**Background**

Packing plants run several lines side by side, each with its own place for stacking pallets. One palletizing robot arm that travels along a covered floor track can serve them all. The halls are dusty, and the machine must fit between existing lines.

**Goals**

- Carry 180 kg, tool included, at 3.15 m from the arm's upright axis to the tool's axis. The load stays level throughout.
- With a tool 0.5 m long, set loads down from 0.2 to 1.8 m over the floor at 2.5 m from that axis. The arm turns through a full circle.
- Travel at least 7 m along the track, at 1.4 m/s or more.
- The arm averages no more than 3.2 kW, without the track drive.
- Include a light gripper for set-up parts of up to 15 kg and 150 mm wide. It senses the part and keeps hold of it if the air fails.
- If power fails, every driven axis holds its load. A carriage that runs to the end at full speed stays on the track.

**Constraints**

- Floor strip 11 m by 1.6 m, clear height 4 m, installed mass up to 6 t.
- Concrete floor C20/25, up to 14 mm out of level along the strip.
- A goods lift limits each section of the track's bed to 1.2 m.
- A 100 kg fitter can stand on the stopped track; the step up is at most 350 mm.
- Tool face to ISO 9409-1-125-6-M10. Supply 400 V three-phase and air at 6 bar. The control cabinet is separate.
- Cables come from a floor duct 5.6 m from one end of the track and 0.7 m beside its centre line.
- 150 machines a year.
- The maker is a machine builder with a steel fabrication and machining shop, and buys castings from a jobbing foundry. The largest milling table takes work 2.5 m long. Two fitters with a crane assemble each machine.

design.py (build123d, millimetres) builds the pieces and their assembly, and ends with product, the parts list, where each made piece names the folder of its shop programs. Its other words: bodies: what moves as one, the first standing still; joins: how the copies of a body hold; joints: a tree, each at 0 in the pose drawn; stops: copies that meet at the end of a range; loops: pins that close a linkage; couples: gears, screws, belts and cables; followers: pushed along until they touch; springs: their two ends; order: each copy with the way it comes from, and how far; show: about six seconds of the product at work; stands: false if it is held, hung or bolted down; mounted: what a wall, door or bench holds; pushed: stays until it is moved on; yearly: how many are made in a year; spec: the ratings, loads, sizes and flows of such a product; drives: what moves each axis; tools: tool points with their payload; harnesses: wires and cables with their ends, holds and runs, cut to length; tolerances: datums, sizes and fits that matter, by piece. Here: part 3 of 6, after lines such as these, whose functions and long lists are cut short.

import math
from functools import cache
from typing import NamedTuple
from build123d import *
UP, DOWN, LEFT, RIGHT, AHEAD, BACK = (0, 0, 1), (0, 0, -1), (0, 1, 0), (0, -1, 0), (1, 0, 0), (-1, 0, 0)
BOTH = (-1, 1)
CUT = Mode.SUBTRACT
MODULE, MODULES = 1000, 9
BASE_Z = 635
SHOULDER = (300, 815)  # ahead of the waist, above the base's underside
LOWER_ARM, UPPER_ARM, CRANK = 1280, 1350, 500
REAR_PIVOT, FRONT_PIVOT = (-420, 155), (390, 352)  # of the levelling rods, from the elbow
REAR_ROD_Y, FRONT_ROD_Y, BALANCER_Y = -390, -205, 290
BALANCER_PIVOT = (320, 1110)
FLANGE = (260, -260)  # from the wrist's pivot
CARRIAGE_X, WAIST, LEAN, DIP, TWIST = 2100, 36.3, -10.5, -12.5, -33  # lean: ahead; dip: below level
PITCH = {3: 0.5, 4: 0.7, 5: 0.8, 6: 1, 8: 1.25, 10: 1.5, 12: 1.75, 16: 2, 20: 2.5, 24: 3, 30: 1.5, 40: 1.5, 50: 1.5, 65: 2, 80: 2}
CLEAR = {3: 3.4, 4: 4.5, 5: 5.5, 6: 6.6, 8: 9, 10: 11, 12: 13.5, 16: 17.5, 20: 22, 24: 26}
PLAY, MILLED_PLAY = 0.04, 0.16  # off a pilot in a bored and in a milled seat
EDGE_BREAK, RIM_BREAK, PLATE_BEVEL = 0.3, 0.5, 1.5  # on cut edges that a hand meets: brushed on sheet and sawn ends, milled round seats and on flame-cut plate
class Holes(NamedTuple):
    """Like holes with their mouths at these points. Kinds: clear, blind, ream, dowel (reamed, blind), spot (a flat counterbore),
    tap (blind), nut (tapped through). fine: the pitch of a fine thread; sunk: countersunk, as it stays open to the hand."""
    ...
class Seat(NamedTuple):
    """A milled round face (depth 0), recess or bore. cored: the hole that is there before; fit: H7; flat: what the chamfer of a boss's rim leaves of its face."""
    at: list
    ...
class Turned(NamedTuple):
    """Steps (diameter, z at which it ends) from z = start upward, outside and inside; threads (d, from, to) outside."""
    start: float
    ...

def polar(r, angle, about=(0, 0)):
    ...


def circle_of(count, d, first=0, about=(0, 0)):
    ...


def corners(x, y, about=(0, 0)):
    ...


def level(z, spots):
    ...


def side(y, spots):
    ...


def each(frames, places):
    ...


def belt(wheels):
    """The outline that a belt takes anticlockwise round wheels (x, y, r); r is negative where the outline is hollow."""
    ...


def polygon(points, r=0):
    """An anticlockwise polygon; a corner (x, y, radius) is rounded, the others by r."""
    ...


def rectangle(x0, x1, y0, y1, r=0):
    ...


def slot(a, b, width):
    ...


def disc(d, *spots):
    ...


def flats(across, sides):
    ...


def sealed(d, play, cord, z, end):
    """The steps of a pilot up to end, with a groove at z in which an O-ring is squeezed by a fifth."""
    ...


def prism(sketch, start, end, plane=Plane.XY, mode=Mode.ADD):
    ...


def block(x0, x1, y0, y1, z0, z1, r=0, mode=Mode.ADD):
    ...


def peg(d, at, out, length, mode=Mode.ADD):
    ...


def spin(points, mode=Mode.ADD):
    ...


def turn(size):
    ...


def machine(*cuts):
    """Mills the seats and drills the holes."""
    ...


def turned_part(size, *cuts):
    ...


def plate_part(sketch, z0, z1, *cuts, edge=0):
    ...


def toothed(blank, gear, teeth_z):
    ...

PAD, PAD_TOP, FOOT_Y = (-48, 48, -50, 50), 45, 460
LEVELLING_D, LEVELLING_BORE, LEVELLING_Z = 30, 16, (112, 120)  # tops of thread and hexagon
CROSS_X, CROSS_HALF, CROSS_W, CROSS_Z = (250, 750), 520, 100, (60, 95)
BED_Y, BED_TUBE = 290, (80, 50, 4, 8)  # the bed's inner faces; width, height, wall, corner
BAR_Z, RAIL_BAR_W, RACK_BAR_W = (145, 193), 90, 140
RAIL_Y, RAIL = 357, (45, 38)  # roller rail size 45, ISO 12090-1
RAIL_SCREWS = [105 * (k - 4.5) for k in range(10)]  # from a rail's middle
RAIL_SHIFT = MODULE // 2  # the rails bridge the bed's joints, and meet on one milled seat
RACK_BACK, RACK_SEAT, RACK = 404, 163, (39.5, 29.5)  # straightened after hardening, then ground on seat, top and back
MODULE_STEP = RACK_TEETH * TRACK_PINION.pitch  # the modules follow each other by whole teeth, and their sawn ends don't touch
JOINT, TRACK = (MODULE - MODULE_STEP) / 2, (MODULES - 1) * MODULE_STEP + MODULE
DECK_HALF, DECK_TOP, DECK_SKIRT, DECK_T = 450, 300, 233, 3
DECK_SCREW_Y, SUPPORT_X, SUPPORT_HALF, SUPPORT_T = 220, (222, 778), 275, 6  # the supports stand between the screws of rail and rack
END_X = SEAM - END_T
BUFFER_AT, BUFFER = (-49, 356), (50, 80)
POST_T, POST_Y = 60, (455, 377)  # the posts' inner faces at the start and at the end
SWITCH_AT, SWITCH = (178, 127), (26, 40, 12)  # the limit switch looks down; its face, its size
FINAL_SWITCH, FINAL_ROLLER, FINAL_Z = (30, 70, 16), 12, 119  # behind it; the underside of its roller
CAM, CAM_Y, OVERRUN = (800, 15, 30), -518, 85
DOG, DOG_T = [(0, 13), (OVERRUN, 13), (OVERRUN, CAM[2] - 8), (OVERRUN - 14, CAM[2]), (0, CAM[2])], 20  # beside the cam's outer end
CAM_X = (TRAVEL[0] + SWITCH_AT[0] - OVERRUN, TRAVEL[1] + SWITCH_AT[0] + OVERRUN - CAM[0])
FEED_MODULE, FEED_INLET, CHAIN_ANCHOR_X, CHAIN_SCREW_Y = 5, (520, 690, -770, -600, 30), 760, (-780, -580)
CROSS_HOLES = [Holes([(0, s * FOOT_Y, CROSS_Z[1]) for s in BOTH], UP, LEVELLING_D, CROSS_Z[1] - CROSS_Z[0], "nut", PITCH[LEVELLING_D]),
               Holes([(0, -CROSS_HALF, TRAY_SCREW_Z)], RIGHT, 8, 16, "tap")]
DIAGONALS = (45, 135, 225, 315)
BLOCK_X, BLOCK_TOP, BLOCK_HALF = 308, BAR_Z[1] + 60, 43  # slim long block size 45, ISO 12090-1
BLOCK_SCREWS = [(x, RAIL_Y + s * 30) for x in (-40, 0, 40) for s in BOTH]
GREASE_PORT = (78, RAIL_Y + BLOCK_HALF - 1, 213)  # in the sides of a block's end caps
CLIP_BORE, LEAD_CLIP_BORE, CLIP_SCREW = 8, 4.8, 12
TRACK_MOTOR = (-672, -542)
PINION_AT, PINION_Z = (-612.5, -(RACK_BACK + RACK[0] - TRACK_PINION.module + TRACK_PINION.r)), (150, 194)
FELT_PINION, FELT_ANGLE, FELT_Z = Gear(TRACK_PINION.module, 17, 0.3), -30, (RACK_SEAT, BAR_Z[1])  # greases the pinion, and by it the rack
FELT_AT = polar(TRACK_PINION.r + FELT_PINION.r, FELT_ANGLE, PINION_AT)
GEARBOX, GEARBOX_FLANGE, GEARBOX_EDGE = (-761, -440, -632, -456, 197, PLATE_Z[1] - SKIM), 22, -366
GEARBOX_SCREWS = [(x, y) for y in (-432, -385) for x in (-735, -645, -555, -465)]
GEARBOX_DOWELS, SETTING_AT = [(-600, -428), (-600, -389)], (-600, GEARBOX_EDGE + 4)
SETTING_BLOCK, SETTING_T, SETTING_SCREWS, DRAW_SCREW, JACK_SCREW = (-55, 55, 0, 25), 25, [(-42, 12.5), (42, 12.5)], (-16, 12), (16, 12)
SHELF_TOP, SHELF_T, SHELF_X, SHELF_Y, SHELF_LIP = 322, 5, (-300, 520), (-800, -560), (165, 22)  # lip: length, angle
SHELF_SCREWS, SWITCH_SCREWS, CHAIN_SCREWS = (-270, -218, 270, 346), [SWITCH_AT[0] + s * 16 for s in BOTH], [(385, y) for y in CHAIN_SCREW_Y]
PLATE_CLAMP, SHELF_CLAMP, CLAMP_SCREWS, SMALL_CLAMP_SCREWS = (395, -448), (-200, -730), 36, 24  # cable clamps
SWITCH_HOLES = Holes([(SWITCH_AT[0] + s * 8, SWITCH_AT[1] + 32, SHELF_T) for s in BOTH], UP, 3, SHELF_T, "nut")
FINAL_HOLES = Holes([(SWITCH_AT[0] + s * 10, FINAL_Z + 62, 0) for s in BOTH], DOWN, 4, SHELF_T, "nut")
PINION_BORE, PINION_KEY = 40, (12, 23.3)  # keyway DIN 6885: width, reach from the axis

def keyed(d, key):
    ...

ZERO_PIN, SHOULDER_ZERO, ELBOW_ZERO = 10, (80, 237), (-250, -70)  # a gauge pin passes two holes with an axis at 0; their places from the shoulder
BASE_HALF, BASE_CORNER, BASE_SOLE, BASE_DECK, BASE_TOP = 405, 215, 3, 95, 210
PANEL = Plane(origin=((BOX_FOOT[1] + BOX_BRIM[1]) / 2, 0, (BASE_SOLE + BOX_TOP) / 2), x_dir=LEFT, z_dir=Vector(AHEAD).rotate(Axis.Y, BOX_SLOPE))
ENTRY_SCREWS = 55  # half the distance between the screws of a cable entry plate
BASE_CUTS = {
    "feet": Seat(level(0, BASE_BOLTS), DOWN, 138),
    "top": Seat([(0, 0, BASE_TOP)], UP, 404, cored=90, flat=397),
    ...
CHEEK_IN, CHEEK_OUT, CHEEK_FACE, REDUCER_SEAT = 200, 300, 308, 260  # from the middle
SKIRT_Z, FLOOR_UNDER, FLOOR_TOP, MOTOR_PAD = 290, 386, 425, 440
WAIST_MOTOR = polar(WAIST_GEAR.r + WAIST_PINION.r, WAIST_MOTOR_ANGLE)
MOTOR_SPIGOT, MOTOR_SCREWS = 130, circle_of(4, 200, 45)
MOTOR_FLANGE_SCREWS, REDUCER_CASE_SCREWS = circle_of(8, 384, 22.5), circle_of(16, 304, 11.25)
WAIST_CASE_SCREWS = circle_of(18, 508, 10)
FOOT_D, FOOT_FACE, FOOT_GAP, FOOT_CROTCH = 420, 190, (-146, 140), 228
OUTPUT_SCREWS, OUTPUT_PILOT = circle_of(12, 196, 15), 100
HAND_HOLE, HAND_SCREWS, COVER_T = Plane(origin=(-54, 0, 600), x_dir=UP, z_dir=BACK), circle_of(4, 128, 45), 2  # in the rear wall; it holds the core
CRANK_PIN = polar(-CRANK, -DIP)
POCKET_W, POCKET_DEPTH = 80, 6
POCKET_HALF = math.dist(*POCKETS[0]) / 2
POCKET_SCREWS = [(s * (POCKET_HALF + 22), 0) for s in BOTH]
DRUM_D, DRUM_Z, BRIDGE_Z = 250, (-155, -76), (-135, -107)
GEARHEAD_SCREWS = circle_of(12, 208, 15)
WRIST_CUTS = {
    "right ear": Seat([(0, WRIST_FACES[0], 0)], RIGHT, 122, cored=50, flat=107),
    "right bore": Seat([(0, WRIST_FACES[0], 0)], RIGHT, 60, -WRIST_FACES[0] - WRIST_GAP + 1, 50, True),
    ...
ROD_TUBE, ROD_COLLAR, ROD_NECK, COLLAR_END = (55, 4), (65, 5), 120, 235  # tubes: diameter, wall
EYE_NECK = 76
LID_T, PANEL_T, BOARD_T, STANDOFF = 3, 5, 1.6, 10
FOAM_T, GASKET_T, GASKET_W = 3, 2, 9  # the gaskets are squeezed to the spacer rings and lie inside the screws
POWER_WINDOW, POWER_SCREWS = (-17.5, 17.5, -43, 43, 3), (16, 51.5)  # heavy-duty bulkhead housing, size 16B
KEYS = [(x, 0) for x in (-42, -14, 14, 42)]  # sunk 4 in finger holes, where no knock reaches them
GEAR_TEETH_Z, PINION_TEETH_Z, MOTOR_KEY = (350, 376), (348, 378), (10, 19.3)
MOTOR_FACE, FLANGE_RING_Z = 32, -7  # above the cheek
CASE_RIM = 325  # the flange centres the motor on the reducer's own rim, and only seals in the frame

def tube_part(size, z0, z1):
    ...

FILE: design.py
def make_rear_rod():
    return tube_part(ROD_TUBE, ROD_NECK, LOWER_ARM - ROD_NECK)


def make_front_rod():
    return tube_part(ROD_TUBE, ROD_NECK, UPPER_ARM - ROD_NECK)


def make_rod_collar():
    return tube_part(ROD_COLLAR, ROD_NECK + 8, COLLAR_END)


# ================================================================ balancer: Z runs from the elbow to the frame

ELBOW = polar(LOWER_ARM, 90 - LEAN, SHOULDER)
BALANCER_LENGTH = math.dist(ELBOW, BALANCER_PIVOT)
CAN, CAN_Z, PISTON_ROD = (190, 5), (120, 897), (35, 730)  # at the dead centre the piston's screw stays 10 off the head
CAN_BORE, GUIDE_STRIP = CAN[0] - 2 * CAN[1] + 0.5, (177.2, 180.2, 15)  # honed; the strip on the piston: inside, outside, width
CAN_HEAD = Turned(EYE_NECK, [(60, CAN_Z[0] - 14), (CAN[0], CAN_Z[0]), (CAN_BORE - 0.4, CAN_Z[0] + 6)])
CAN_HEAD_HOLE = Holes([(0, 0, EYE_NECK)], DOWN, 20, 26, "tap")
JACKING_HOLES = Holes(level(CAN_Z[0] - 14, circle_of(2, 140, 90)), DOWN, 12, 20, "nut")  # long screws here push the piston and take the load off the pins; plugged
SPRING_GUIDE = Turned(0, [(126, 5), (97, 190)], [(75, 190)], edge=2)  # one under each end of the inner spring
GUIDE_FLANGE, GUIDE_SPIGOT = SPRING_GUIDE.outside[0][1], SPRING_GUIDE.inside[0][0] - 0.5
ROD_BUSH, ROD_WIPER, FOOT_END = (35.12, 42, 25), (35, 45, 7), CAN_Z[1] + 4  # pressing closes the bush by 0.04
WIPER_Z = FOOT_END - ROD_WIPER[2]
CAN_FLOOR, BUSH_Z = CAN_Z[1] - 21, WIPER_Z - ROD_BUSH[2]
CAN_FOOT = Turned(CAN_FLOOR - 12, [(GUIDE_SPIGOT, CAN_FLOOR), (CAN_BORE - 0.4, CAN_Z[1]), (CAN[0], FOOT_END)], [(37, BUSH_Z), (ROD_BUSH[1], WIPER_Z), (ROD_WIPER[1], FOOT_END)])
CAN_VENT = Holes([(30, 0, FOOT_END)], UP, 6, FOOT_END - CAN_FOOT.start)
# Eight screws through the can hold the foot against the springs' 14 kN, at 48 MPa in shear
CAN_HOLES, CAN_FOOT_HOLES = ([Holes([(*polar(d / 2, a), CAN_Z[1] - 12)], (*polar(1, a), 0), *size) for a in [22.5 + 45 * k for k in range(8)]]
                             for d, *size in ((CAN[0], 8.2, CAN[1] + 1), (CAN_FOOT.outside[1][0], 8, 14, "tap")))
PISTON_FACE = BALANCER_LENGTH - EYE_NECK - PISTON_ROD[1]
PISTON = Turned(-22, [(CAN_BORE - 1, -18.6), (GUIDE_STRIP[0], -3.4), (CAN_BORE - 1, 0), (GUIDE_SPIGOT, 12)], [(CLEAR[20], 0), (PISTON_ROD[0] + 0.2, 12)])
PISTON_VENTS = Holes(level(PISTON.start, circle_of(4, 55)), DOWN, 12, PISTON.outside[-1][1] - PISTON.start)  # the air changes sides through them, inside the spring guide
PISTON_ROD_HOLES = [Holes([(0, 0, 0)], DOWN, 20, 40, "tap"), Holes([(0, 0, PISTON_ROD[1])], UP, 20, 40, "tap")]
# 30 N/mm together; stretched they pull 14 kN and take 4.1 of the shoulder's 7.6 kN m. The drive is left 3.8 kN m at most, near 60 degrees.
# Outside, wire, active coils. Shot-peened, ground ends, opposite hands, greased; the can guides the outer one
SPRINGS = {"outer": (176, 18, 15), "inner": (128, 14, 21)}
SPRING_SEAT, SPRING_FREE = {"outer": 0, "inner": GUIDE_FLANGE}, {"outer": 890, "inner": 870}
SPRING_FITTED = {word: CAN_FLOOR - PISTON_FACE - 2 * seat for word, seat in SPRING_SEAT.items()}


def make_balancer_can():
    return plate_part(disc(CAN[0]) - disc(CAN_BORE), *CAN_Z, *CAN_HOLES, edge=EDGE_BREAK)


def make_balancer_head():
    return turned_part(CAN_HEAD, CAN_HEAD_HOLE, JACKING_HOLES)


def make_balancer_foot():
    return turned_part(CAN_FOOT, CAN_VENT, *CAN_FOOT_HOLES)


def make_balancer_piston():
    return turned_part(PISTON, PISTON_VENTS)


def make_balancer_rod():
    return plate_part(disc(PISTON_ROD[0]), 0, PISTON_ROD[1], *PISTON_ROD_HOLES)


def make_outer_spring():
    return tube_part(SPRINGS["outer"], 0, SPRING_FITTED["outer"])


def make_inner_spring():
    return tube_part(SPRINGS["inner"], 0, SPRING_FITTED["inner"])


def make_spring_guide():
    return turned_part(SPRING_GUIDE)


# ================================================================ covers of the upper arm, tool flange, stay of the swivel

COVER_OUTLET = (-55, 0)
GEARHEAD_FACE = DRUM_Z[0] - 63
FLANGE_T, TOOL_PILOT, GEARHEAD_PILOT = GEARHEAD_FACE - FLANGE[1], 80, 63
TOOL_FLANGE = Turned(0, [(160, 4), (238, FLANGE_T - 4), (138, FLANGE_T)], [(TOOL_PILOT, 10), (GEARHEAD_PILOT, FLANGE_T)])  # face to ISO 9409-1-125-6-M10
TOOL_SCREWS, FLANGE_SCREWS, TOOL_PIN = circle_of(6, 125, 30), circle_of(12, 104, 15), (62.5, 0)
TOOL_FLANGE_HOLES = {
    "heads": Holes(level(0, FLANGE_SCREWS), DOWN, 18, 20, "spot"),
    "screws": Holes(level(0, FLANGE_SCREWS), DOWN, CLEAR[10], FLANGE_T),
    "tool": Holes(level(0, TOOL_SCREWS), DOWN, 10, 20, "tap"),
    "pin": Holes(level(0, [TOOL_PIN]), DOWN, 10, 12, "dowel"),
    "zero": Holes([(0, 119, FLANGE_T / 2)], LEFT, ZERO_PIN, 12, "dowel"),
}
STAY, STAY_T, STAY_PIN = (-16, 16, -335, -80, 4), 5, FLANGE[1] - 55


def cover_outline():
    return slot((-POCKET_HALF, 0), (POCKET_HALF, 0), POCKET_W - 6) - disc(7, *POCKET_SCREWS)


def make_pocket_cover():
    return plate_part(cover_outline(), 0, COVER_T, edge=EDGE_BREAK)


def make_clamp_cover():
    return plate_part(cover_outline() - disc(CLEAR[6], (30, 0), (60, 0)), 0, COVER_T, edge=EDGE_BREAK)  # carries the cables' clamp inside


def make_outlet_cover():
    return plate_part(cover_outline() - disc(40, COVER_OUTLET), 0, COVER_T, edge=EDGE_BREAK)  # lets the wrist's cables out


def make_tool_flange():
    return turned_part(TOOL_FLANGE, *TOOL_FLANGE_HOLES.values())


def make_swivel_stay():
    screws = [(0, z) for _, _, z in WRIST_CUTS["stay"].at]
    return plate_part(rectangle(*STAY) - disc(CLEAR[6], *screws) - disc(ZERO_PIN + 0.2, (0, FLANGE[1] + FLANGE_T / 2)) - slot((0, STAY_PIN - 3), (0, STAY_PIN + 3), 12.2), 0, STAY_T)


# ================================================================ gripper: drawn flat, X across the fingers, Y up from the flange's face

SWIVEL_LENGTH, ADAPTER_T, ADAPTER = 100, 20, (-85, 85, -72, 72, 12)
BODY_TOP, BODY_HALF = -SWIVEL_LENGTH - ADAPTER_T, 46
BODY_OUTLINE = [(-118, -262, 4), (118, -262, 4), (118, -212, 8), (85, -212, 10), (85, BODY_TOP, 2), (-85, BODY_TOP, 2), (-85, -212, 10), (-118, -212, 8)]
CYLINDER, CYLINDER_SCREWS = (76, 59, 63, 16), corners(28.25, 28.25)  # compact cylinder ISO 21287: across, long, bore, rod
CYLINDER_PORTS, FINGER_T = [(-22, -142), (22, -166)], 20
BODY_ROOMS = [((-42, 42, -192, BODY_TOP + 12, 10), 39), ((-42, 42, -274, -170, 10), 17), ((-130, 130, -274, -222, 10), FINGER_T / 2 + 0.2)]  # for cylinder, links and fingers
BODY_GROOVE, BODY_GROOVE_DEPTH = (-9, 9, -228, BODY_TOP + 8, 6), 2  # down the middle of each face
FINGER_PIVOT, LEVER_PIN, CROSSHEAD_PIN, STROKE = (95, -245), (25, -245), (22, -208), (-5, 5)

FINGER = [(20, -208, 3), (42, -200, 6), (42, -22, 4), (16, -22, 4), (16, 15, 14), (-80, 9, 9), (-80, -9, 9), (-52, -24, 10), (20, -88, 3)]
JAW, JAW_SCREWS, PAD_T = (-12, 20, -208, -92, -30, 30), (-120, -180), 5
BODY_SCREWS, ADAPTER_SCREWS, SWIVEL_SCREWS = [(64, -158), (64, -200)], corners(64, 24), corners(24, 59)
BODY_HOLES = {
    "pivots": Holes([(s * FINGER_PIVOT[0], FINGER_PIVOT[1], -FINGER_T / 2 - 0.2) for s in BOTH], UP, 12, 20.3, "dowel"),
    "threads": Holes(level(0, BODY_SCREWS), UP, 8, 18, "tap"),
    "heads": Holes([(-x, y, -BODY_HALF) for x, y in BODY_SCREWS], DOWN, 15, 26, "spot"),
    "screws": Holes([(-x, y, 0) for x, y in BODY_SCREWS], UP, CLEAR[8], BODY_HALF),
    "adapter": Holes([(x, BODY_TOP, y) for x, y in ADAPTER_SCREWS if y < 0], LEFT, 8, 16, "tap"),
    "ports": Holes(level(-BODY_HALF, CYLINDER_PORTS), DOWN, 14, BODY_HALF - BODY_ROOMS[0][1]),
    "holder": Holes([(x, -240, -BODY_HALF) for x in (-14, 14)], DOWN, 6, 14, "tap"),
}
ADAPTER_HOLES = [Holes(level(0, ADAPTER_SCREWS + CYLINDER_SCREWS), UP, 15, 9, "spot"), Holes(level(0, ADAPTER_SCREWS + CYLINDER_SCREWS + SWIVEL_SCREWS), UP, CLEAR[8], ADAPTER_T)]
FINGER_HOLES = [Holes([(0, 0, FINGER_T / 2)], UP, 14, FINGER_T, "ream"), Holes([(LEVER_PIN[0] - FINGER_PIVOT[0], 0, FINGER_T / 2)], UP, 8.1, FINGER_T, "ream"),
                Holes([(42, y, 0) for y in JAW_SCREWS], AHEAD, 14, 8, "spot"), Holes([(42, y, 0) for y in JAW_SCREWS], AHEAD, CLEAR[8], 22)]
JAW_HOLES = Holes([(JAW[1], y, 0) for y in JAW_SCREWS], AHEAD, 8, 16, "tap")
CROSSHEAD = (-32, 32, CROSSHEAD_PIN[1] - 10, CROSSHEAD_PIN[1] + 10)
CROSSHEAD_HOLES = [Holes([(s * CROSSHEAD_PIN[0], CROSSHEAD_PIN[1], FINGER_T / 2) for s in BOTH], UP, 8.1, FINGER_T, "ream"), Holes([(0, CROSSHEAD[3], 0)], LEFT, CLEAR[10], 20)]
GRIP_LINK, GRIP_LINK_T = math.dist(LEVER_PIN, CROSSHEAD_PIN), 5
GRIP_LINK_HOLES = Holes(level(GRIP_LINK_T, [(0, 0), (GRIP_LINK, 0)]), UP, 8, GRIP_LINK_T, "ream")
FEELER_Y, HOLDER = 115, (-22.5, 22.5, -250, -230)
HOLDER_LENGTH = FEELER_Y + 15 - BODY_HALF
HOLDER_HOLES = [Holes([(x, -240, HOLDER_LENGTH) for x in (-14, 14)], UP, 11, HOLDER_LENGTH - 38, "spot"), Holes([(x, -240, 0) for x in (-14, 14)], DOWN, CLEAR[6], 38),
                Holes([(0, HOLDER[3], FEELER_Y - BODY_HALF)], LEFT, 12, 20, "nut")]


def make_gripper_adapter():
    return plate_part(rectangle(*ADAPTER), -ADAPTER_T, 0, *ADAPTER_HOLES)


def make_gripper_half():
    with BuildPart() as part:
        prism(polygon(BODY_OUTLINE), -BODY_HALF, 0)
        for room, depth in BODY_ROOMS:
            prism(rectangle(*room), -depth, 0, mode=CUT)
        prism(rectangle(*BODY_GROOVE), -BODY_HALF, BODY_GROOVE_DEPTH - BODY_HALF, mode=CUT)
        machine(*BODY_HOLES.values())
    return part.part


def make_finger():
    return plate_part(polygon(FINGER), -FINGER_T / 2, FINGER_T / 2, *FINGER_HOLES)


def make_jaw():
    return plate_part(rectangle(*JAW[:4]), *JAW[4:], JAW_HOLES)


def make_jaw_pad():
    return plate_part(rectangle(JAW[2] + 2, JAW[3] - 2, JAW[4] + 2, JAW[5] - 2, 6), 0, PAD_T)


def make_crosshead():
    return plate_part(rectangle(*CROSSHEAD), -FINGER_T / 2, FINGER_T / 2, *CROSSHEAD_HOLES)


def make_feeler_holder():
    return plate_part(rectangle(*HOLDER), 0, HOLDER_LENGTH, *HOLDER_HOLES)


def make_grip_link():
    return plate_part(slot((0, 0), (GRIP_LINK, 0), 18), 0, GRIP_LINK_T, GRIP_LINK_HOLES)


# ================================================================ standard parts

CAP_HEAD = {3: 5.5, 4: 7, 5: 8.5, 6: 10, 8: 13, 10: 16, 12: 18, 16: 24, 20: 30, 24: 36}
BUTTON_HEAD = {5: (9.5, 2.75), 6: (10.5, 3.3), 8: (14, 4.4)}
LOCK_NUTS = {30: (45, 7), 40: (58, 9), 50: (70, 11), 65: (85, 12), 80: (105, 15)}  # DIN 981: KM6, KM8, KM10, KM13, KM16


@cache
def cap_screw(d, length):
    with BuildPart() as part:
        spin([(0, -length), (d / 2, -length), (d / 2, 0), (CAP_HEAD[d] / 2, 0), (CAP_HEAD[d] / 2, d), (0, d)])
        prism(flats(0.8 * d, 6), 0.45 * d, d, mode=CUT)
    return part.part


@cache
def button_screw(d, length):
    across, high = BUTTON_HEAD[d]
    with BuildPart() as part:
        spin([(0, -length), (d / 2, -length), (d / 2, 0), (across / 2, 0), (across / 2, high / 4), (across / 4, high), (0, high)])
        prism(flats(0.6 * d, 6), high / 3, high, mode=CUT)
    return part.part


def set_screw(d, length):
    with BuildPart() as part:
        prism(disc(d), -length, 0)
        prism(flats(d / 2, 6), -d / 2, 0, mode=CUT)
    return part.part


def make_oil_plug():
    with BuildPart() as part:
        add(hex_bolt(16, 12, 17, 9))
        prism(disc(21), 0, 3)
    return part.part


def hex_bolt(d, length, across, high):
    with BuildPart() as part:
        prism(flats(across, 6), 0, high)
        prism(disc(d), -length, 0)
    return part.part


def hex_nut(d, across, high):
    return plate_part(flats(across, 6) - disc(d), 0, high)


def ring(inside, outside, high):
    return plate_part(disc(outside) - disc(inside), 0, high)


def lip_seal(size):
    return ring(size[0], size[1] + 0.2, size[2])


def make_grease_nipple():
    with BuildPart() as part:
        add(hex_bolt(6, 5.5, 7, 3))
        spin([(0, 3), (2.4, 3), (2.4, 6), (3.25, 7.5), (2, 10), (0, 10)])
    return part.part


def pin(d, length):
    return plate_part(disc(d), *sorted((0, length)))


def lock_nut(d):
    across, high = LOCK_NUTS[d]
    with BuildPart() as part:
        with BuildSketch():
            Circle(across / 2)
            Circle(d / 2, mode=CUT)
            with PolarLocations(across / 2, 4):
                Rectangle(5, 6, mode=CUT)
        extrude(amount=high)
    return part.part


def bearing_ring(size, outer):
    bore, across, width = size
    r, rib = (0.42 * bore + 0.58 * across) / 2 - (bore < 60) * 2 + 0.03 * outer, (across - bore) / 12
    back = (across if outer else bore) / 2
    with BuildPart() as part:
        spin([(back, 0), (r, 0), (r, 0.2 * width), (r + rib, 0.3 * width), (r + rib, 0.7 * width), (r, 0.8 * width), (r, width), (back, width)])
    return part.part


def o_ring(bore, cord):
    with BuildPart() as part:
        Torus((bore + cord) / 2, cord / 2)
    return part.part


def buffer(length):
    with BuildPart() as part:
        spin([(0, -15), (6, -15), (6, 0), (BUFFER[0] / 2 - 0.5, 0), (BUFFER[0] / 2 - 0.5, length - 5), (BUFFER[0] / 2 - 5, length), (0, length)])
    return part.part


def grommet(hole, wall, bore):
    return turned_part(Turned(-wall - 2, [(hole + 4, -wall), (hole, 0), (hole + 8, 3)], [(bore, 3)], edge=0))


# ================================================================ bought units of the track


def make_levelling_screw():
    with BuildPart() as part:
        prism(disc(LEVELLING_D), PAD_TOP, LEVELLING_Z[0])
        prism(flats(24, 6), *LEVELLING_Z)
        prism(disc(LEVELLING_BORE), PAD_TOP, LEVELLING_Z[1], mode=CUT)
    return part.part


def make_anchor():
    top = LEVELLING_Z[1]
    with BuildPart() as part:
        prism(disc(12), 0, top + 14)
        prism(disc(24), top, top + 2.5)
        prism(flats(18, 6), top + 2.5, top + 12.5)
    return part.part


def rail_section(grow=0):
    half, high = RAIL[0] / 2 + grow, RAIL[1] + grow
    right = [(half, -grow), (half, 12), (half - 6, 18), (half - 6, 23), (half, 29), (half, high - 3), (half - 3, high)]
    return polygon(right + [(-y, z) for y, z in right[::-1]])


def make_rail(length=MODULE_STEP):
    spots = [(MODULE_STEP / 2 + x, 0, RAIL[1]) for x in RAIL_SCREWS if MODULE_STEP / 2 + x < length]
    with BuildPart() as part:
        prism(rail_section(), 0, length, Plane.YZ)
        machine(Holes(spots, UP, 20, 17), Holes(spots, UP, 14, RAIL[1]))
    return part.part


def make_guide_block():
    with BuildPart() as part:
        block(-67, 67, -BLOCK_HALF, BLOCK_HALF, 10, 60)
        block(-88, 88, 1 - BLOCK_HALF, BLOCK_HALF - 1, 10, 58)
        prism(rail_section(0.03), -90, 90, Plane.YZ, CUT)
        machine(*GUIDE_BLOCK_HOLES)
    return part.part


GUIDE_BLOCK_HOLES = [Holes([(x, y - RAIL_Y, 60) for x, y in BLOCK_SCREWS], UP, 10, 20, "tap"),
                     Holes([(s * GREASE_PORT[0], GREASE_PORT[1] - RAIL_Y, GREASE_PORT[2] - BAR_Z[1]) for s in BOTH], LEFT, 6, 7, "tap")]  # a port stays shut until it is pierced
JUNCTION_BOX, LUBRICATOR = (-645, -458, -755, GEARBOX[2], 197, 398), (-392, -672)
BOX_SOCKETS = {"brake": ((-500, -665, 408), UP), "resolver": ((-600, -700, 408), UP), "control": ((-448, -735, 360), AHEAD),
               "lubricator": ((-448, -738, 300), AHEAD), "limit": ((-448, -738, 258), AHEAD), "final": ((-448, -738, 220), AHEAD)}
GEARBOX_HOLES = [Holes([(TRACK_MOTOR[0] + x, TRACK_MOTOR[1] + y, GEARBOX[5]) for x, y in MOTOR_SCREWS], UP, 12, 24, "tap"),
                 Holes(side(GEARBOX[2], [(x, z) for x in (-654, -449) for z in (225, 350)]), RIGHT, 6, 14, "tap"),
                 Holes([(GEARBOX[1], -600, z) for z in (215, 245)], AHEAD, 6, 14, "tap"),
                 Holes([(SETTING_AT[0] + DRAW_SCREW[0], GEARBOX_EDGE, GEARBOX[5] + DRAW_SCREW[1])], LEFT, 10, 20, "tap"),
                 Holes(level(GEARBOX[4], [FELT_AT]), DOWN, 10, 16, "tap")]
GREASE_OUTLETS = [(LUBRICATOR[0] + 66, LUBRICATOR[1] + 12 * k, 168) for k in range(-2, 3)]
LANCE_OUTLET, FELT_INLET = (0, 12, 111), (10, 0, FELT_Z[0] - 7)
OUTPUT_END = Holes([(0, 0, PINION_Z[0] + 1)], DOWN, 12, 26, "tap")


def make_gearbox_case():
    x0, x1, y0, y1, z0, z1 = GEARBOX
    with BuildPart() as part:
        block(*GEARBOX, 4)
        prism(polygon([(-578, y0), (x1, y0), (x1, GEARBOX_EDGE), (x0, GEARBOX_EDGE), (x0, -449), (-578, -449)], 4), z1, z1 + GEARBOX_FLANGE)
        prism(slot(*[(x, y + 2 * s) for s, (x, y) in zip(BOTH, GEARBOX_DOWELS)], 12 + PLAY), z1, z1 + GEARBOX_FLANGE, mode=CUT)
        machine(Seat(level(z1, [TRACK_MOTOR]), UP, MOTOR_SPIGOT, 6), Seat(level(z1, [TRACK_MOTOR]), UP, 56, 102.1), Seat(level(z1 - 59.9, [TRACK_MOTOR]), UP, 107.1, 42.2),
                Seat(level(z0, [PINION_AT]), DOWN, 50, 90.1),
                Holes(level(z1 + GEARBOX_FLANGE, GEARBOX_SCREWS), UP, 14.5, GEARBOX_FLANGE), *GEARBOX_HOLES)
    return part.part


def make_gearbox_input():
    with BuildPart() as part:
        add(reducer_input(LARGE_SERVO, 56, 102))
        prism(disc(107) - disc(50), -102, -60)  # the planetary stage
    return part.part


def make_gearbox_output():
    with BuildPart() as part:
        prism(keyed(PINION_BORE, (PINION_KEY[0], PINION_KEY[1] - 0.3)), PINION_Z[0] + 1, PINION_Z[1])
        prism(disc(49.9), PINION_Z[1], GEARBOX[4] + 90)
        machine(OUTPUT_END)
    return part.part


def make_junction_box():
    x0, x1, y0, y1, z0, z1 = JUNCTION_BOX
    with BuildPart() as part:
        block(*JUNCTION_BOX, 6)
        block(x0 - 17, x1 + 17, y1 - 4, y1, 210, 365)
        prism(disc(104, (-510, -690)), 126, z0)
        for mouth, out in BOX_SOCKETS.values():
            peg(18, Vector(mouth) - Vector(out) * 12, out, 12)
        block(x0 + 3, x1 - 3, y0 + 3, y1 - 4, z0 + 3, z1 - 3, 3, CUT)
        machine(GEARBOX_HOLES[1]._replace(out=LEFT, d=CLEAR[6], depth=4, kind="clear"))
    return part.part


def make_lubricator():
    with BuildPart() as part:
        with Locations(LUBRICATOR):
            add(turned_part(Turned(126, [(106, 188), (60, 300), (52, 362)], edge=2)))
        block(GEARBOX[1], GEARBOX[1] + 4, -620, -580, 176, 260)
        block(GEARBOX[1], LUBRICATOR[0], -660, -580, 176, 186)
        block(LUBRICATOR[0], GREASE_OUTLETS[0][0], GREASE_OUTLETS[0][1] - 8, GREASE_OUTLETS[-1][1] + 8, 154, 182)  # the distributor
        machine(GEARBOX_HOLES[2]._replace(out=BACK, d=CLEAR[6], depth=4, kind="clear"))
    return part.part


def make_felt_pinion():
    with BuildPart() as part:
        toothed(Turned(FELT_Z[0], [(FELT_PINION.tip, FELT_Z[1])], [(12.1, FELT_Z[1])], edge=0), FELT_PINION, FELT_Z)
    return part.part


def make_felt_axle():
    return turned_part(Turned(FELT_Z[0] - 14, [(2 * FELT_INLET[0], FELT_Z[0] - 0.1), (12, FELT_Z[1] + 0.1), (20, GEARBOX[4]), (10, GEARBOX[4] + 12)], edge=0))


def make_grease_lance():
    with BuildPart() as part:
        turn(Turned(-6, [(6, 0), (9, LANCE_OUTLET[2] - 6), (12, LANCE_OUTLET[2] + 6)], edge=0))
        peg(9, (0, 0, LANCE_OUTLET[2]), LEFT, LANCE_OUTLET[1])
    return part.part


def p_clip(bore):
    """What it holds runs along X."""
    with BuildPart() as part:
        middle = (0, bore / 2 + 1.5)
        prism(disc(bore + 2.5, middle) + rectangle(0, CLIP_SCREW + 6, 0, 1.5) - disc(bore, middle), -6, 6, Plane.YZ)
        machine(Holes([(0, CLIP_SCREW, 1.5)], UP, CLEAR[5], 1.5))
    return part.part


def make_limit_switch():
    (x, z), (wide, high, thick) = SWITCH_AT, SWITCH
    return plate_part(rectangle(x - wide / 2, x + wide / 2, z, z + high, 2) - disc(CLEAR[3], *[p[:2] for p in SWITCH_HOLES.at]), SHELF_T, SHELF_T + thick)


def make_final_switch():
    x, (wide, high, thick) = SWITCH_AT[0], FINAL_SWITCH
    roller, body = (x, FINAL_Z + FINAL_ROLLER / 2), FINAL_Z + 20
    with BuildPart() as part:
        prism(rectangle(x - wide / 2, x + wide / 2, body, FINAL_Z + high, 2) - disc(CLEAR[4], *[p[:2] for p in FINAL_HOLES.at]), -thick, 0)
        prism(slot(roller, (x, body), 8), -12, -4)
        prism(disc(FINAL_ROLLER, roller), -10, -6)
    return part.part


CHAIN_Y, CHAIN_T, CHAIN_ENDS = (-802, -536), 70, (415, 455)  # where its upper and its lower run end
CHAIN_LOOP, CHAIN_SAG = (1040, 256, 250), (748, 562, 170)  # centres and radii of its outer face


def chain_section(inset, past):
    (x, z, r), (u, v, s) = CHAIN_LOOP, CHAIN_SAG
    top, foot, deep = CHAIN_ENDS[0] - past, CHAIN_ENDS[1] - past, CHAIN_T - inset
    return belt([(foot, z - r + inset, 0), (x, z, r - inset), (u, v, -s - inset), (top, v - s - inset, 0), (top, v - s - deep, 0), (u, v, s + deep), (x, z, deep - r), (foot, z - r + deep, 0)])


def make_energy_chain():
    with BuildPart() as part:
        prism(chain_section(0, 0), -CHAIN_Y[1], -CHAIN_Y[0], Plane.XZ)
        prism(chain_section(6, -16), -CHAIN_Y[1] + 12, -CHAIN_Y[0] - 12, Plane.XZ, CUT)
        block(365, CHAIN_ENDS[0], *CHAIN_Y, SHELF_TOP, SHELF_TOP + 10)
        machine(Holes(level(SHELF_TOP + 10, CHAIN_SCREWS), UP, CLEAR[8], 10))
        for y, d in CHAIN_LANES.values():  # strain reliefs in both end links
            machine(Holes([(x, y, z) for x, z in zip(CHAIN_ENDS, CHAIN_Z)], BACK, d, 16))
    return part.part


CHAIN_Z = (SHELF_TOP + CHAIN_T / 2, CHAIN_LOOP[1] - CHAIN_LOOP[2] + CHAIN_T / 2)
TRACK_BUNDLE = 18
CHAIN_LANES = {"arm": (-640, 31), "track": (SHELF_CLAMP[1], TRACK_BUNDLE)}  # y, bore


# ================================================================ servo motors: the flange on z = 0, the shaft down


class Servo(NamedTuple):
    across: float
    length: float
    spigot: float
    circle: float
    screw: float
    shaft: float
    reach: float
    key: tuple
    rotor: float

    @property
    def room(self):
        return self.across - 24

    @property
    def stations(self):
        """Along the axis: the stator's two ends, the rear shield's two faces, the brake's and the housing's ends."""
        return [round(self.length * share) for share in (0.11, 0.56, 0.6, 0.65, 0.8, 0.86)]

    @property
    def end_hole(self):
        return Holes([(0, 0, -self.reach)], DOWN, 12, 26, "tap")


LARGE_SERVO = Servo(180, 262, MOTOR_SPIGOT, 200, 12, 32, 90, MOTOR_KEY, 100)
SMALL_SERVO = Servo(104, 165, 95, 118, 8, 19, 40, (6, 12.3), 52)
SERVO_FLANGE, MOTOR_GROOVE = 18, (137.4, 145.6, 2.4)  # the large motor's O-ring groove: inside, outside, depth
SERVO_SOCKETS = [(-20, -106, 190), (20, -106, 190)]  # mouths of the angled power and signal sockets, open toward the flange
WRIST_SOCKETS = [(-14, -66, 122), (14, -66, 122)]  # straight ones


def servo_housing(size):
    z = size.stations
    with BuildPart() as part:
        half = size.across / 2
        block(-half, half, -half, half, 0, SERVO_FLANGE, half / 6)
        prism(disc(size.spigot - PLAY), -4, 0)
        prism(flats(size.across - 4, 8), SERVO_FLANGE, z[5])
        for a in DIAGONALS:  # cooling grooves
            for k in (-1.5, -0.5, 0.5, 1.5):
                prism(Rot(0, 0, a) * Pos(half - 2, k * half / 6) * rectangle(-4, 4, -half / 30, half / 30), z[0], z[4], mode=CUT)
        if size is LARGE_SERVO:
            block(-38, 38, -122, -80, SERVO_SOCKETS[0][2], z[5] - 2, 8)
            add(ring(*MOTOR_GROOVE), mode=CUT)
        else:
            prism(disc(22, *[(x, h) for x, _, h in WRIST_SOCKETS]), 42, -WRIST_SOCKETS[0][1], Plane.XZ)
        prism(disc(size.room), SERVO_FLANGE - 2, z[2], mode=CUT)
        prism(disc(size.room), z[3], z[5], mode=CUT)
        prism(disc(size.shaft + 8.06), -4, z[3], mode=CUT)
        machine(Holes(level(SERVO_FLANGE, circle_of(4, size.circle, 45)), UP, CLEAR[size.screw], SERVO_FLANGE))
    return part.part


def servo_cover(size):
    z = size.stations[5]
    with BuildPart() as part:
        prism(flats(size.across, 8), z, size.length - 5)
        chamfer(part.edges().group_by(Axis.Z)[-1], 3)
        prism(disc(0.45 * size.across), z, size.length)
        prism(disc(size.room), z, size.length - 9, mode=CUT)
    return part.part


def servo_stator(size):
    return plate_part(disc(size.room) - disc(size.rotor + 2), *size.stations[:2])


def servo_brake(size):
    return plate_part(disc(size.room - 16) - disc(size.shaft + 9), *size.stations[3:5])


def servo_resolver(size):
    return plate_part(disc(52) - disc(17), size.stations[4], size.stations[4] + 20)


def servo_rotor(size):
    z = size.stations
    with BuildPart() as part:
        turn(Turned(-size.reach, [(size.shaft, -8), (size.shaft + 8, z[0]), (size.rotor, z[1]), (size.shaft + 8, z[4] - 1), (16, z[4] + 20)], edge=0))
        block(0, size.key[1] - 0.3, -size.key[0] / 2, size.key[0] / 2, 4 - size.reach, -12)
        if size is LARGE_SERVO:
            machine(size.end_hole)
    return part.part


def make_terminal_hood():
    with BuildPart() as part:
        block(-36 - 20, 36 + 20, -186, -88, 128, 250, 6)
        block(-53, 53, -183, -80, 127, 247, 3, CUT)
        block(-30, 30, -122, -92, LARGE_SERVO.stations[5] - 2, 248)
        block(-60, 60, -91, -80, LARGE_SERVO.stations[5], 251, mode=CUT)
    return part.part


def reducer_input(size, d, length):
    """The input gear, which is keyed on the motor's shaft; z = 0 is the motor's flange."""
    with BuildPart() as part:
        prism(disc(d - 0.1), -length, -8)
        prism(keyed(size.shaft, size.key), -size.reach - 2, -8, mode=CUT)
    return part.part


# ================================================================ cycloidal reducers with their own main bearings and lip seals

WAIST_CARRIER_HOLES = BASE_CUTS["reducer"]._replace(out=DOWN, d=16, depth=32, kind="tap")
WAIST_INPUT_HOLES = Holes(level(354, circle_of(6, 152)), UP, 8, 16, "tap")
CASE_SEAT, CASE_FLANGE, CARRIER_SEAT = REDUCER_SEAT - FOOT_FACE, 25, 70
WAIST_RING_Z, CASE_RING_Z = SKIRT_Z + 10, CASE_SEAT - 8
GEARHEAD_TOP, GEARHEAD_INPUT = DRUM_Z[0] + 50, (34, 62.4)  # the motor stands low, so that the upper arm clears it over its damper's stroke; the input gear
GEARHEAD_MOTOR_HOLES = Holes(level(GEARHEAD_TOP, circle_of(4, SMALL_SERVO.circle, 45)), UP, 8, 18, "tap")
GEARHEAD_OUTPUT_HOLES = Holes(level(GEARHEAD_FACE, FLANGE_SCREWS), DOWN, 10, 18, "tap")


def make_waist_case():
    return turned_part(Turned(BASE_TOP + 4, [(480, 250), (540, SKIRT_Z), *sealed(440, MILLED_PLAY, 4, WAIST_RING_Z, SKIRT_Z + 20)], [(380.1, 235), (400.1, 285), (380.1, SKIRT_Z + 20)], edge=0),
                       Holes(level(SKIRT_Z, WAIST_CASE_SCREWS), UP, CLEAR[12], 40))


def make_waist_carrier():
    with BuildPart() as part:
        turn(Turned(BASE_TOP - 5, [(200 - MILLED_PLAY, BASE_TOP), (380, 235.05), (400, 284.95), (380, 322)], [(104, 240), (140.1, 322)], edge=0))
        prism(disc(231.4) - disc(220.4), BASE_TOP, BASE_TOP + 3.2, mode=CUT)  # O-ring groove
        machine(WAIST_CARRIER_HOLES)
    return part.part


def make_waist_input():
    return turned_part(Turned(240.1, [(140, 326), (170 - PLAY, 354)], [(104, 354)], edge=0), WAIST_INPUT_HOLES)


def make_arm_reducer_case():
    top = CASE_SEAT + CASE_FLANGE
    return turned_part(Turned(11, [(268, CASE_SEAT - 16), *sealed(280, 2 * PLAY, 4, CASE_RING_Z, CASE_SEAT), (CASE_RIM - PLAY / 2, top)], [(250.1, 25), (256.1, 80), (250.1, top)], edge=0), Holes(level(top, REDUCER_CASE_SCREWS), UP, CLEAR[12], CASE_FLANGE))


def make_arm_reducer_carrier():
    top = CHEEK_FACE - FOOT_FACE
    return turned_part(Turned(-5, [(OUTPUT_PILOT - PLAY, 0), (250, 25.05), (256, 79.95), (250, top)], [(0, 39.9), (56, top)], edge=0),
                       Holes(level(top, OUTPUT_SCREWS), UP, 27, top - CARRIER_SEAT), Holes(level(top, OUTPUT_SCREWS), UP, CLEAR[16], top))


def make_gearhead_case():
    z = DRUM_Z[0]
    return turned_part(Turned(z - 58, [(186, z - 25), (232, z), (160 - PLAY, z + 20), (150, GEARHEAD_TOP)],
                              [(140.1, z - 45), (146.1, z), (140.1, z + 18), (GEARHEAD_INPUT[0], GEARHEAD_TOP - 6), (SMALL_SERVO.spigot, GEARHEAD_TOP)], edge=0),
                       Holes(level(z, GEARHEAD_SCREWS), UP, CLEAR[8], 25), GEARHEAD_MOTOR_HOLES)


def make_gearhead_carrier():
    z = DRUM_Z[0]
    return turned_part(Turned(GEARHEAD_FACE - 6, [(GEARHEAD_PILOT - PLAY, GEARHEAD_FACE), (140, z - 44.95), (146, z - 0.05), (140, z + 17.5)],
                              [(0, GEARHEAD_TOP - GEARHEAD_INPUT[1] - 0.1), (GEARHEAD_INPUT[0], z + 17.5)], edge=0), GEARHEAD_OUTPUT_HOLES)


# ================================================================ bought parts of the gripper

SWIVEL_HOLES = Holes(level(-SWIVEL_LENGTH, SWIVEL_SCREWS), DOWN, 8, 18, "tap")
SWIVEL_PORTS = [(84, 128, -40), (112, 104, -40)]  # air and signal, open upward
ROTOR_PORT_Z = -91
CYLINDER_HOLES = Holes(level(BODY_TOP, CYLINDER_SCREWS), UP, 8, 16, "tap")
PORT_THREADS, VALVE_FACE = Holes(side(CYLINDER[0] / 2, CYLINDER_PORTS), LEFT, 10, 6, "tap", 1), BODY_HALF + 15
PISTON_HOLE = Holes([(0, 0, CROSSHEAD[3])], DOWN, 10, 18, "tap")


def make_swivel_rotor():
    with BuildPart() as part:
        turn(Turned(-SWIVEL_LENGTH, [(150, -82), (144, -28), (150, 0), (TOOL_PILOT - PLAY, 6)], edge=0))
        prism(Pos(TOOL_PIN) * slot((-0.5, 0), (0.5, 0), 10 + PLAY), -14, 0, mode=CUT)
        machine(SWIVEL_HOLES, Holes(level(-SWIVEL_LENGTH, TOOL_SCREWS), DOWN, 17, 76), Holes(level(0, TOOL_SCREWS), UP, CLEAR[10], 30))
    return part.part


def make_swivel_ring():
    with BuildPart() as part:
        prism(disc(172), -81.9, -28.1)
        prism(Rot(0, 0, 50) * rectangle(76, 168, -32, 32, 6), -80, SWIVEL_PORTS[0][2])  # the valve
        prism(Rot(0, 0, 150) * rectangle(76, 118, -25, 25, 6), -80, -34)  # the signal module
        peg(12, (0, 80, STAY_PIN - FLANGE[1]), LEFT, 82)
        prism(disc(144.1), -90, -20, mode=CUT)
    return part.part


def make_air_cylinder():
    across, length, bore, rod = CYLINDER
    with BuildPart() as part:
        block(-across / 2, across / 2, -across / 2, across / 2, BODY_TOP - length, BODY_TOP, 6)
        prism(disc(bore), BODY_TOP - 45, BODY_TOP - 20, mode=CUT)
        prism(disc(rod + 0.06), BODY_TOP - length, BODY_TOP - 45, mode=CUT)
        machine(CYLINDER_HOLES, PORT_THREADS, Holes(side(across / 2, CYLINDER_PORTS), LEFT, 4, 20))
    return part.part


def make_holding_valve():
    with BuildPart() as part:
        prism(slot(*CYLINDER_PORTS, 24), -VALVE_FACE, -BODY_HALF - 1, Plane.XZ)
        for port in PORT_THREADS.at:
            peg(13, port, LEFT, BODY_HALF + 1 - port[1])
            peg(PORT_THREADS.d, port, RIGHT, PORT_THREADS.depth)
        machine(Holes(side(VALVE_FACE, CYLINDER_PORTS), LEFT, 4, 30))
    return part.part


def make_air_piston():
    return turned_part(Turned(CROSSHEAD[3], [(CYLINDER[3], BODY_TOP - 45 - STROKE[0]), (CYLINDER[2] - 0.06, BODY_TOP - 20 - STROKE[1])], edge=0), PISTON_HOLE)


def make_feeler():
    return turned_part(Turned(-562, [(25, -490), (11, HOLDER[2] - 8), (19, HOLDER[2]), (12, HOLDER[3] + 8)], edge=0))


# ================================================================ bought electrical fittings

BATTERY_HEIGHT = 66  # the holder takes two upright D cells, IEC 60086 R20
BATTERY_EARS = Holes([(x, 0, 4) for x in (-45, 45)], UP, CLEAR[5], 4)
HANGER_HOLES = Holes([(x, 0, 0) for x in (30, 60)], UP, 6, 16, "tap")
BULKHEAD, LUG_T = 17, 1  # length of the thread of the signal socket and the air inlet; thickness of a ring terminal
TRUNK, BRANCH, TWIG = 31, 17, 13  # the harness across: up to the frame, on to the wrist, and to each board
FEED_CLAMP_HEIGHT, TRUNK_CLAMP_HEIGHT, SMALL_CLAMP_HEIGHT, BOX_CLAMP_HEIGHT, HANGER_REACH = 50, 28, 28, 90, 75


def make_power_socket():
    with BuildPart() as part:
        block(-22, 22, -57, 57, 0, 5, 4)
        block(-21, 21, -46, 46, 5, 28, 4)
        block(-16, 16, -41, 41, -14, 0, 3)
        machine(Holes(level(5, corners(*POWER_SCREWS)), UP, CLEAR[4], 5))
    return part.part


def bulkhead(d):
    with BuildPart() as part:
        add(hex_bolt(d, BULKHEAD, d + 6, 5))
        prism(disc(d + 3), 5, 22)
    return part.part


def make_keypad():
    with BuildPart() as part:
        prism(rectangle(-66, 66, -22, 22, 5) - disc(CLEAR[4], *circle_of(2, 120)), -PANEL_T - 3, -PANEL_T)
        prism(disc(15, *KEYS), -PANEL_T, 1 - PANEL_T)
        block(-10, 10, -5, 5, -12, -PANEL_T - 3)
    return part.part


def make_battery():
    with BuildPart() as part:
        block(-36, 36, -20, 20, 0, BATTERY_HEIGHT, 5)
        block(-52, 52, -8, 8, 0, 4)
        machine(BATTERY_EARS)
    return part.part


def make_standoff():
    with BuildPart() as part:
        add(hex_bolt(3, 6, 5.5, STANDOFF))
        prism(disc(3), STANDOFF - 7, STANDOFF, mode=CUT)
    return part.part


def cable_clamp(bore, height, screws):
    """A split clamp on a foot; the cables run along X."""
    with BuildPart() as part:
        block(-10, 10, -screws - 8, screws + 8, 0, 6, 3)
        prism(polygon([(-bore / 2 - 6, 0, 0), (bore / 2 + 6, 0, 0), (bore / 2 + 6, height + bore / 2 + 6), (-bore / 2 - 6, height + bore / 2 + 6)], 8) - disc(bore, (0, height)), -10, 10, Plane.YZ)
        machine(Holes([(0, s * screws, 6) for s in BOTH], UP, CLEAR[6], 6))
    return part.part


def entry_plate(bore):
    """A split plate that grips the cables where they pass a wall."""
    with BuildPart() as part:
        prism(slot((0, -ENTRY_SCREWS), (0, ENTRY_SCREWS), 18) + disc(66), 0, 6)
        prism(disc(bore + 16), 6, 18)
        prism(disc(bore) + disc(CLEAR[6], (0, -ENTRY_SCREWS), (0, ENTRY_SCREWS)), 0, 18, mode=CUT)
    return part.part


def make_cable_hanger():
    with BuildPart() as part:
        block(20, 70, -12, 12, -22, 0, 3)
        prism(slot((0, -20), (0, -HANGER_REACH), BRANCH + 12) - disc(BRANCH, (0, -HANGER_REACH)), 37, 53, Plane.YZ)
        machine(HANGER_HOLES)
    return part.part


# ================================================================ where the links stand

START, END = Location(), Pos(TRACK, 0, 0) * Rot(0, 0, 180)
AT_MODULE = [Pos(k * MODULE_STEP, 0, 0) for k in range(MODULES)]
AT_CARRIAGE = Pos(CARRIAGE_X, 0, 0)
AT_BASE = AT_CARRIAGE * Pos(0, 0, BASE_Z)
AT_PANEL = AT_BASE * Location(PANEL.offset(GASKET_T + PANEL_T))
AT_FRAME = AT_BASE * Rot(0, 0, WAIST)
AT_SHOULDER = AT_FRAME * Pos(SHOULDER[0], 0, SHOULDER[1])
AT_LOWER = AT_SHOULDER * Rot(0, LEAN, 0)
AT_ELBOW = AT_FRAME * Pos(ELBOW[0], 0, ELBOW[1])
AT_UPPER = AT_ELBOW * Rot(0, DIP, 0)
AT_WRIST = AT_UPPER * Pos(UPPER_ARM, 0, 0) * Rot(0, -DIP, 0)
AT_DRUM = AT_WRIST * Pos(FLANGE[0], 0, 0)
AT_TOOL = AT_DRUM * Pos(0, 0, FLANGE[1]) * Rot(0, 0, TWIST)
TO_RIGHT, TO_LEFT, TO_AHEAD, OVER = Rot(90, 0, 0), Rot(90, 180, 0), Rot(0, 90, 0), Rot(180, 0, 0)  # where they turn a piece's Z
AT_GRIPPER = [AT_TOOL * TO_RIGHT, AT_TOOL * TO_LEFT]
AT_BAR = AT_SHOULDER * Pos(CRANK_PIN[0], 0, CRANK_PIN[1]) * Rot(0, LEAN - 90, 0) * Rot(-90, 0, 0)
AT_REAR_ROD = AT_SHOULDER * Pos(REAR_PIVOT[0], REAR_ROD_Y, REAR_PIVOT[1]) * Rot(0, LEAN - 90, 0) * TO_RIGHT
AT_FRONT_ROD = AT_ELBOW * Pos(FRONT_PIVOT[0], FRONT_ROD_Y, FRONT_PIVOT[1]) * Rot(0, DIP, 0) * TO_RIGHT
BALANCER_ANGLE = math.degrees(math.atan2(ELBOW[1] - BALANCER_PIVOT[1], BALANCER_PIVOT[0] - ELBOW[0]))
AT_BALANCER = AT_ELBOW * Pos(0, BALANCER_Y, 0) * Rot(0, BALANCER_ANGLE, 0) * Rot(-90, 0, 0)
AT_CAN = AT_BALANCER * TO_AHEAD
AT_DRIVE = {"shoulder": AT_SHOULDER * TO_LEFT, "elbow": AT_SHOULDER * TO_RIGHT}
AT_MOTOR = {
    "track": AT_CARRIAGE * Pos(*TRACK_MOTOR, GEARBOX[5]) * Rot(0, 0, 90),
    "waist": AT_FRAME * Pos(*WAIST_MOTOR, MOTOR_PAD) * Rot(0, 0, 90),
    **{axis: at * Pos(0, 0, CHEEK_FACE + MOTOR_FACE) for axis, at in AT_DRIVE.items()},
    "flange": AT_DRUM * Pos(0, 0, GEARHEAD_TOP) * Rot(0, 0, 180),
}


def other_end(at, length):
    return at * Pos(length, 0, 0) * Rot(0, 0, 180)


def lifted(places, z):
    return [p * Pos(0, 0, z) for p in places]


def point(at, *p):
    return list((at * Pos(*p)).position)


def way(at, direction=UP):
    return list((at * Pos(direction)).position - at.position)

# Each eye: its place, the body of its pin, its own body.
ROD_EYES = [(AT_REAR_ROD, "frame", "rear rod"), (other_end(AT_REAR_ROD, LOWER_ARM), "link", "rear rod"),
            (AT_FRONT_ROD * OVER, "link", "front rod"), (other_end(AT_FRONT_ROD, UPPER_ARM), "wrist", "front rod")]
BALANCER_EYES = [(other_end(AT_BALANCER, BALANCER_LENGTH), "frame", "balancer rod"), (AT_BALANCER, "lower arm", "balancer")]
BAR_ENDS = [(AT_BAR, "crank", "bar"), (AT_BAR * Pos(LOWER_ARM, 0, 0), "upper arm", "bar")]
EYES = ROD_EYES + BALANCER_EYES + BAR_ENDS

# ================================================================ bill of pieces

GREEN, GREY, ORANGE, CREAM, MAGENTA, MINT = (f"#{c} paint" for c in ("238a5c", "b6b6b6", "e8b87c", "e6d5a5", "a80f6c", "6fd6b2"))
PLUM, VIOLET, CRIMSON, TEAL, OLIVE, OCHRE, SILVER, SAGE = (f"#{c} paint" for c in ("4a3d54", "74508a", "8a1c38", "58b09c", "5a5040", "8a7440", "d0d0d2", "9aa49c"))
S235, S355, C45, ALLOY, DUCTILE = "mild steel S235", "structural steel S355", "steel C45", "alloy steel 42CrMo4", "ductile iron"
A356, AL_BAR, AL_SHEET, NBR, FOAM = "aluminium A356", "aluminium 6061-T6", "aluminium 5052-H32", "rubber NBR", "foam"  # the foam is self-adhesive closed-cell EPDM
PIECES, COPIES = {}, {}


def listed(name, places, **words):
    """places: {body: [places]}, or a list of (body, place)."""
    PIECES[name] = words
    COPIES[name] = [(body, p) for body, many in places.items() for p in many] if isinstance(places, dict) else places


def made(name, material, finish, places, folder=None, **words):
    listed(name, places, folder=folder or name.lower().replace(" ", "_"), material=material, finish=finish, **words)


def bought(name, what, finish, grams, places, material="steel", **words):
    listed(name, places, bought=what, finish=finish, grams=grams, material=material, **words)


def standard(name, what, places, **words):
    listed(name, places, bought=what, **words)


def in_modules(name, material, places, **words):
    """The same piece in every module; the first module is green, the last orange."""
    folder = name.lower().replace(" ", "_")
    for title, finish, frames in ((f"First {name.lower()}", GREEN, AT_MODULE[:1]), (name, GREY, AT_MODULE[1:-1]), (f"Last {name.lower()}", ORANGE, AT_MODULE[-1:])):
        made(title, material, finish, {"track": each(frames, places)}, folder, **words)


def tapped(*patterns):
    return [{"male": False, "d": h.d, "pitch": h.pitch, "from": p, "to": list(Vector(p) - Vector(h.out) * h.depth)} for h in patterns for p in h.at]


def thread(male, d, z0, z1, fine=0):
    return {"male": male, "d": d, "pitch": fine or PITCH[d], "from": [0, 0, z0], "to": [0, 0, z1]}


def studs(size):
    return [thread(True, *t) for t in size.threads]


def bearings(name, what, grams, seats):
    """seats: (place, the inner ring's body, the outer ring's)."""
    for k, word in ((1, "inner"), (2, "outer")):
        bought(f"{name} {word} ring", what, "steel", grams / 2, [(s[k], s[0]) for s in seats])


def servo(name, what, finish, grams, axes, body, **words):
    for part, share, look in (("housing", 0.27, finish), ("cover", 0.04, finish), ("stator", 0.33, "copper"), ("brake", 0.1, "blackened steel"), ("resolver", 0.01, "steel")):
        bought(f"{name} {part}", what, look, grams * share, {body: [AT_MOTOR[a] for a in axes]})
    bought(f"{name} rotor", what, "steel", grams * 0.25, {f"{a} rotor": [AT_MOTOR[a] * ROTOR_TURN] for a in axes}, **words)


def copies(name, shape):
    return [place * shape for _, place in COPIES[name]]


# ---------------------------------------------------------------- track

AT_CROSS, AT_SUPPORT, AT_RIGHT = [Pos(x, 0, 0) for x in CROSS_X], [Pos(x, 0, 0) for x in SUPPORT_X], other_end(START, MODULE)
FEET = [Pos(x, s * FOOT_Y, 0) for x in CROSS_X for s in BOTH]
ALL_FEET = each(AT_MODULE, FEET)
RACK_BARS = each(AT_MODULE, [AT_RIGHT])
SPLICES = each(AT_MODULE[1:], [Pos(JOINT, BED_Y, 0) * TO_RIGHT, Pos(JOINT, -BED_Y, 0) * TO_LEFT])
POSTS = [[end * Pos(0, s * (y + POST_T / 2), 0) * TO_RIGHT for s in BOTH] for end, y in zip((START, END), POST_Y)]
in_modules("Foot pad", S235, FEET)
in_modules("Cross member", S355, AT_CROSS, threads=tapped(*CROSS_HOLES))
in_modules("Bed tube", S355, [Pos(0, s * (BED_Y + BED_TUBE[0] / 2), CROSS_Z[1] + BED_TUBE[1] / 2) for s in BOTH])
in_modules("Rack bar", S355, [AT_RIGHT])
in_modules("Rail bar", S355, [START])
in_modules("Deck support", S235, each(AT_SUPPORT, [Location(Plane.YZ)]))
in_modules("Deck bearer", S235, AT_SUPPORT)
in_modules("Deck cover", S235, [START])
PLAIN_MODULES = AT_MODULE[1:FEED_MODULE] + AT_MODULE[FEED_MODULE + 1:-1]
made("Tray", S235, GREY, {"track": PLAIN_MODULES})
made("Last tray", S235, ORANGE, {"track": AT_MODULE[-1:]}, "tray")
made("Feed tray", S235, GREY, {"track": [AT_MODULE[FEED_MODULE]]})
made("Tread plate", AL_SHEET, GREY, {"track": lifted(AT_MODULE[1:-1], DECK_TOP)})
made("Tray floor", S235, GREY, {"track": PLAIN_MODULES})
made("Feed tray floor", S235, GREY, {"track": [AT_MODULE[FEED_MODULE]]})
made("Last tray floor", S235, ORANGE, {"track": AT_MODULE[-1:]})
made("Tray tail", S235, ORANGE, {"track": [Pos(TRACK, 0, 0)]})
for word, tint, end, posts, reach, stop in zip(("First", "Last"), (GREEN, ORANGE), (START, END), POSTS, POST_Y, ("long_stop_block", "stop_block")):
    made(f"{word} tread plate", AL_SHEET, tint, {"track": lifted([end], DECK_TOP)}, "end_tread_plate")
    made(f"{word} end plate", S235, tint, {"track": [end * Location(Plane.YZ.offset(END_X))]}, "end_plate")
    made(f"{word} end cover", S235, tint, {"track": [end]}, "end_cover")
    made(f"{word} stop block", S355, tint, {"track": [end * Pos(0, y, 0) * TO_RIGHT for y in (-BED_Y, reach)]}, stop)
    made(f"{word} end post", S355, tint, {"track": posts}, "end_post")
made("Splice plate", S235, "zinc steel", {"track": SPLICES})
made("Limit cam", S235, GREY, {"track": [Pos(x, CAM_Y, CROSS_Z[1]) for x in CAM_X]})
made("Final dog", S235, GREY, {"track": [Pos(x, CAM_Y + CAM[1] + DOG_T / 2, CROSS_Z[1]) * to for x, to in ((CAM_X[0], TO_RIGHT), (CAM_X[1] + CAM[0], TO_LEFT))]})
made("Rack", C45, "steel", {"track": each(RACK_BARS, [Pos(0, RACK_BACK, RACK_SEAT)])})
RAIL_PAIR = [Pos(0, s * RAIL_Y, BAR_Z[1]) for s in BOTH]
bought("Rail", "profile rail for rollers, size 45, cut to 999", "steel", 10400, {"track": each(each(AT_MODULE[:-1], [Pos(RAIL_SHIFT, 0, 0)]), RAIL_PAIR)})
bought("End rail", "profile rail for rollers, size 45, 500 long", "steel", 5200, {"track": each([other_end(end, RAIL_SHIFT) for end in (START, END)], RAIL_PAIR)})
bought("Levelling screw", "hollow levelling screw M30x1.5, 75 long, bore 16, with hexagon 24", "zinc steel", 285, {"track": ALL_FEET}, threads=[thread(True, LEVELLING_D, LEVELLING_Z[0], PAD_TOP)])
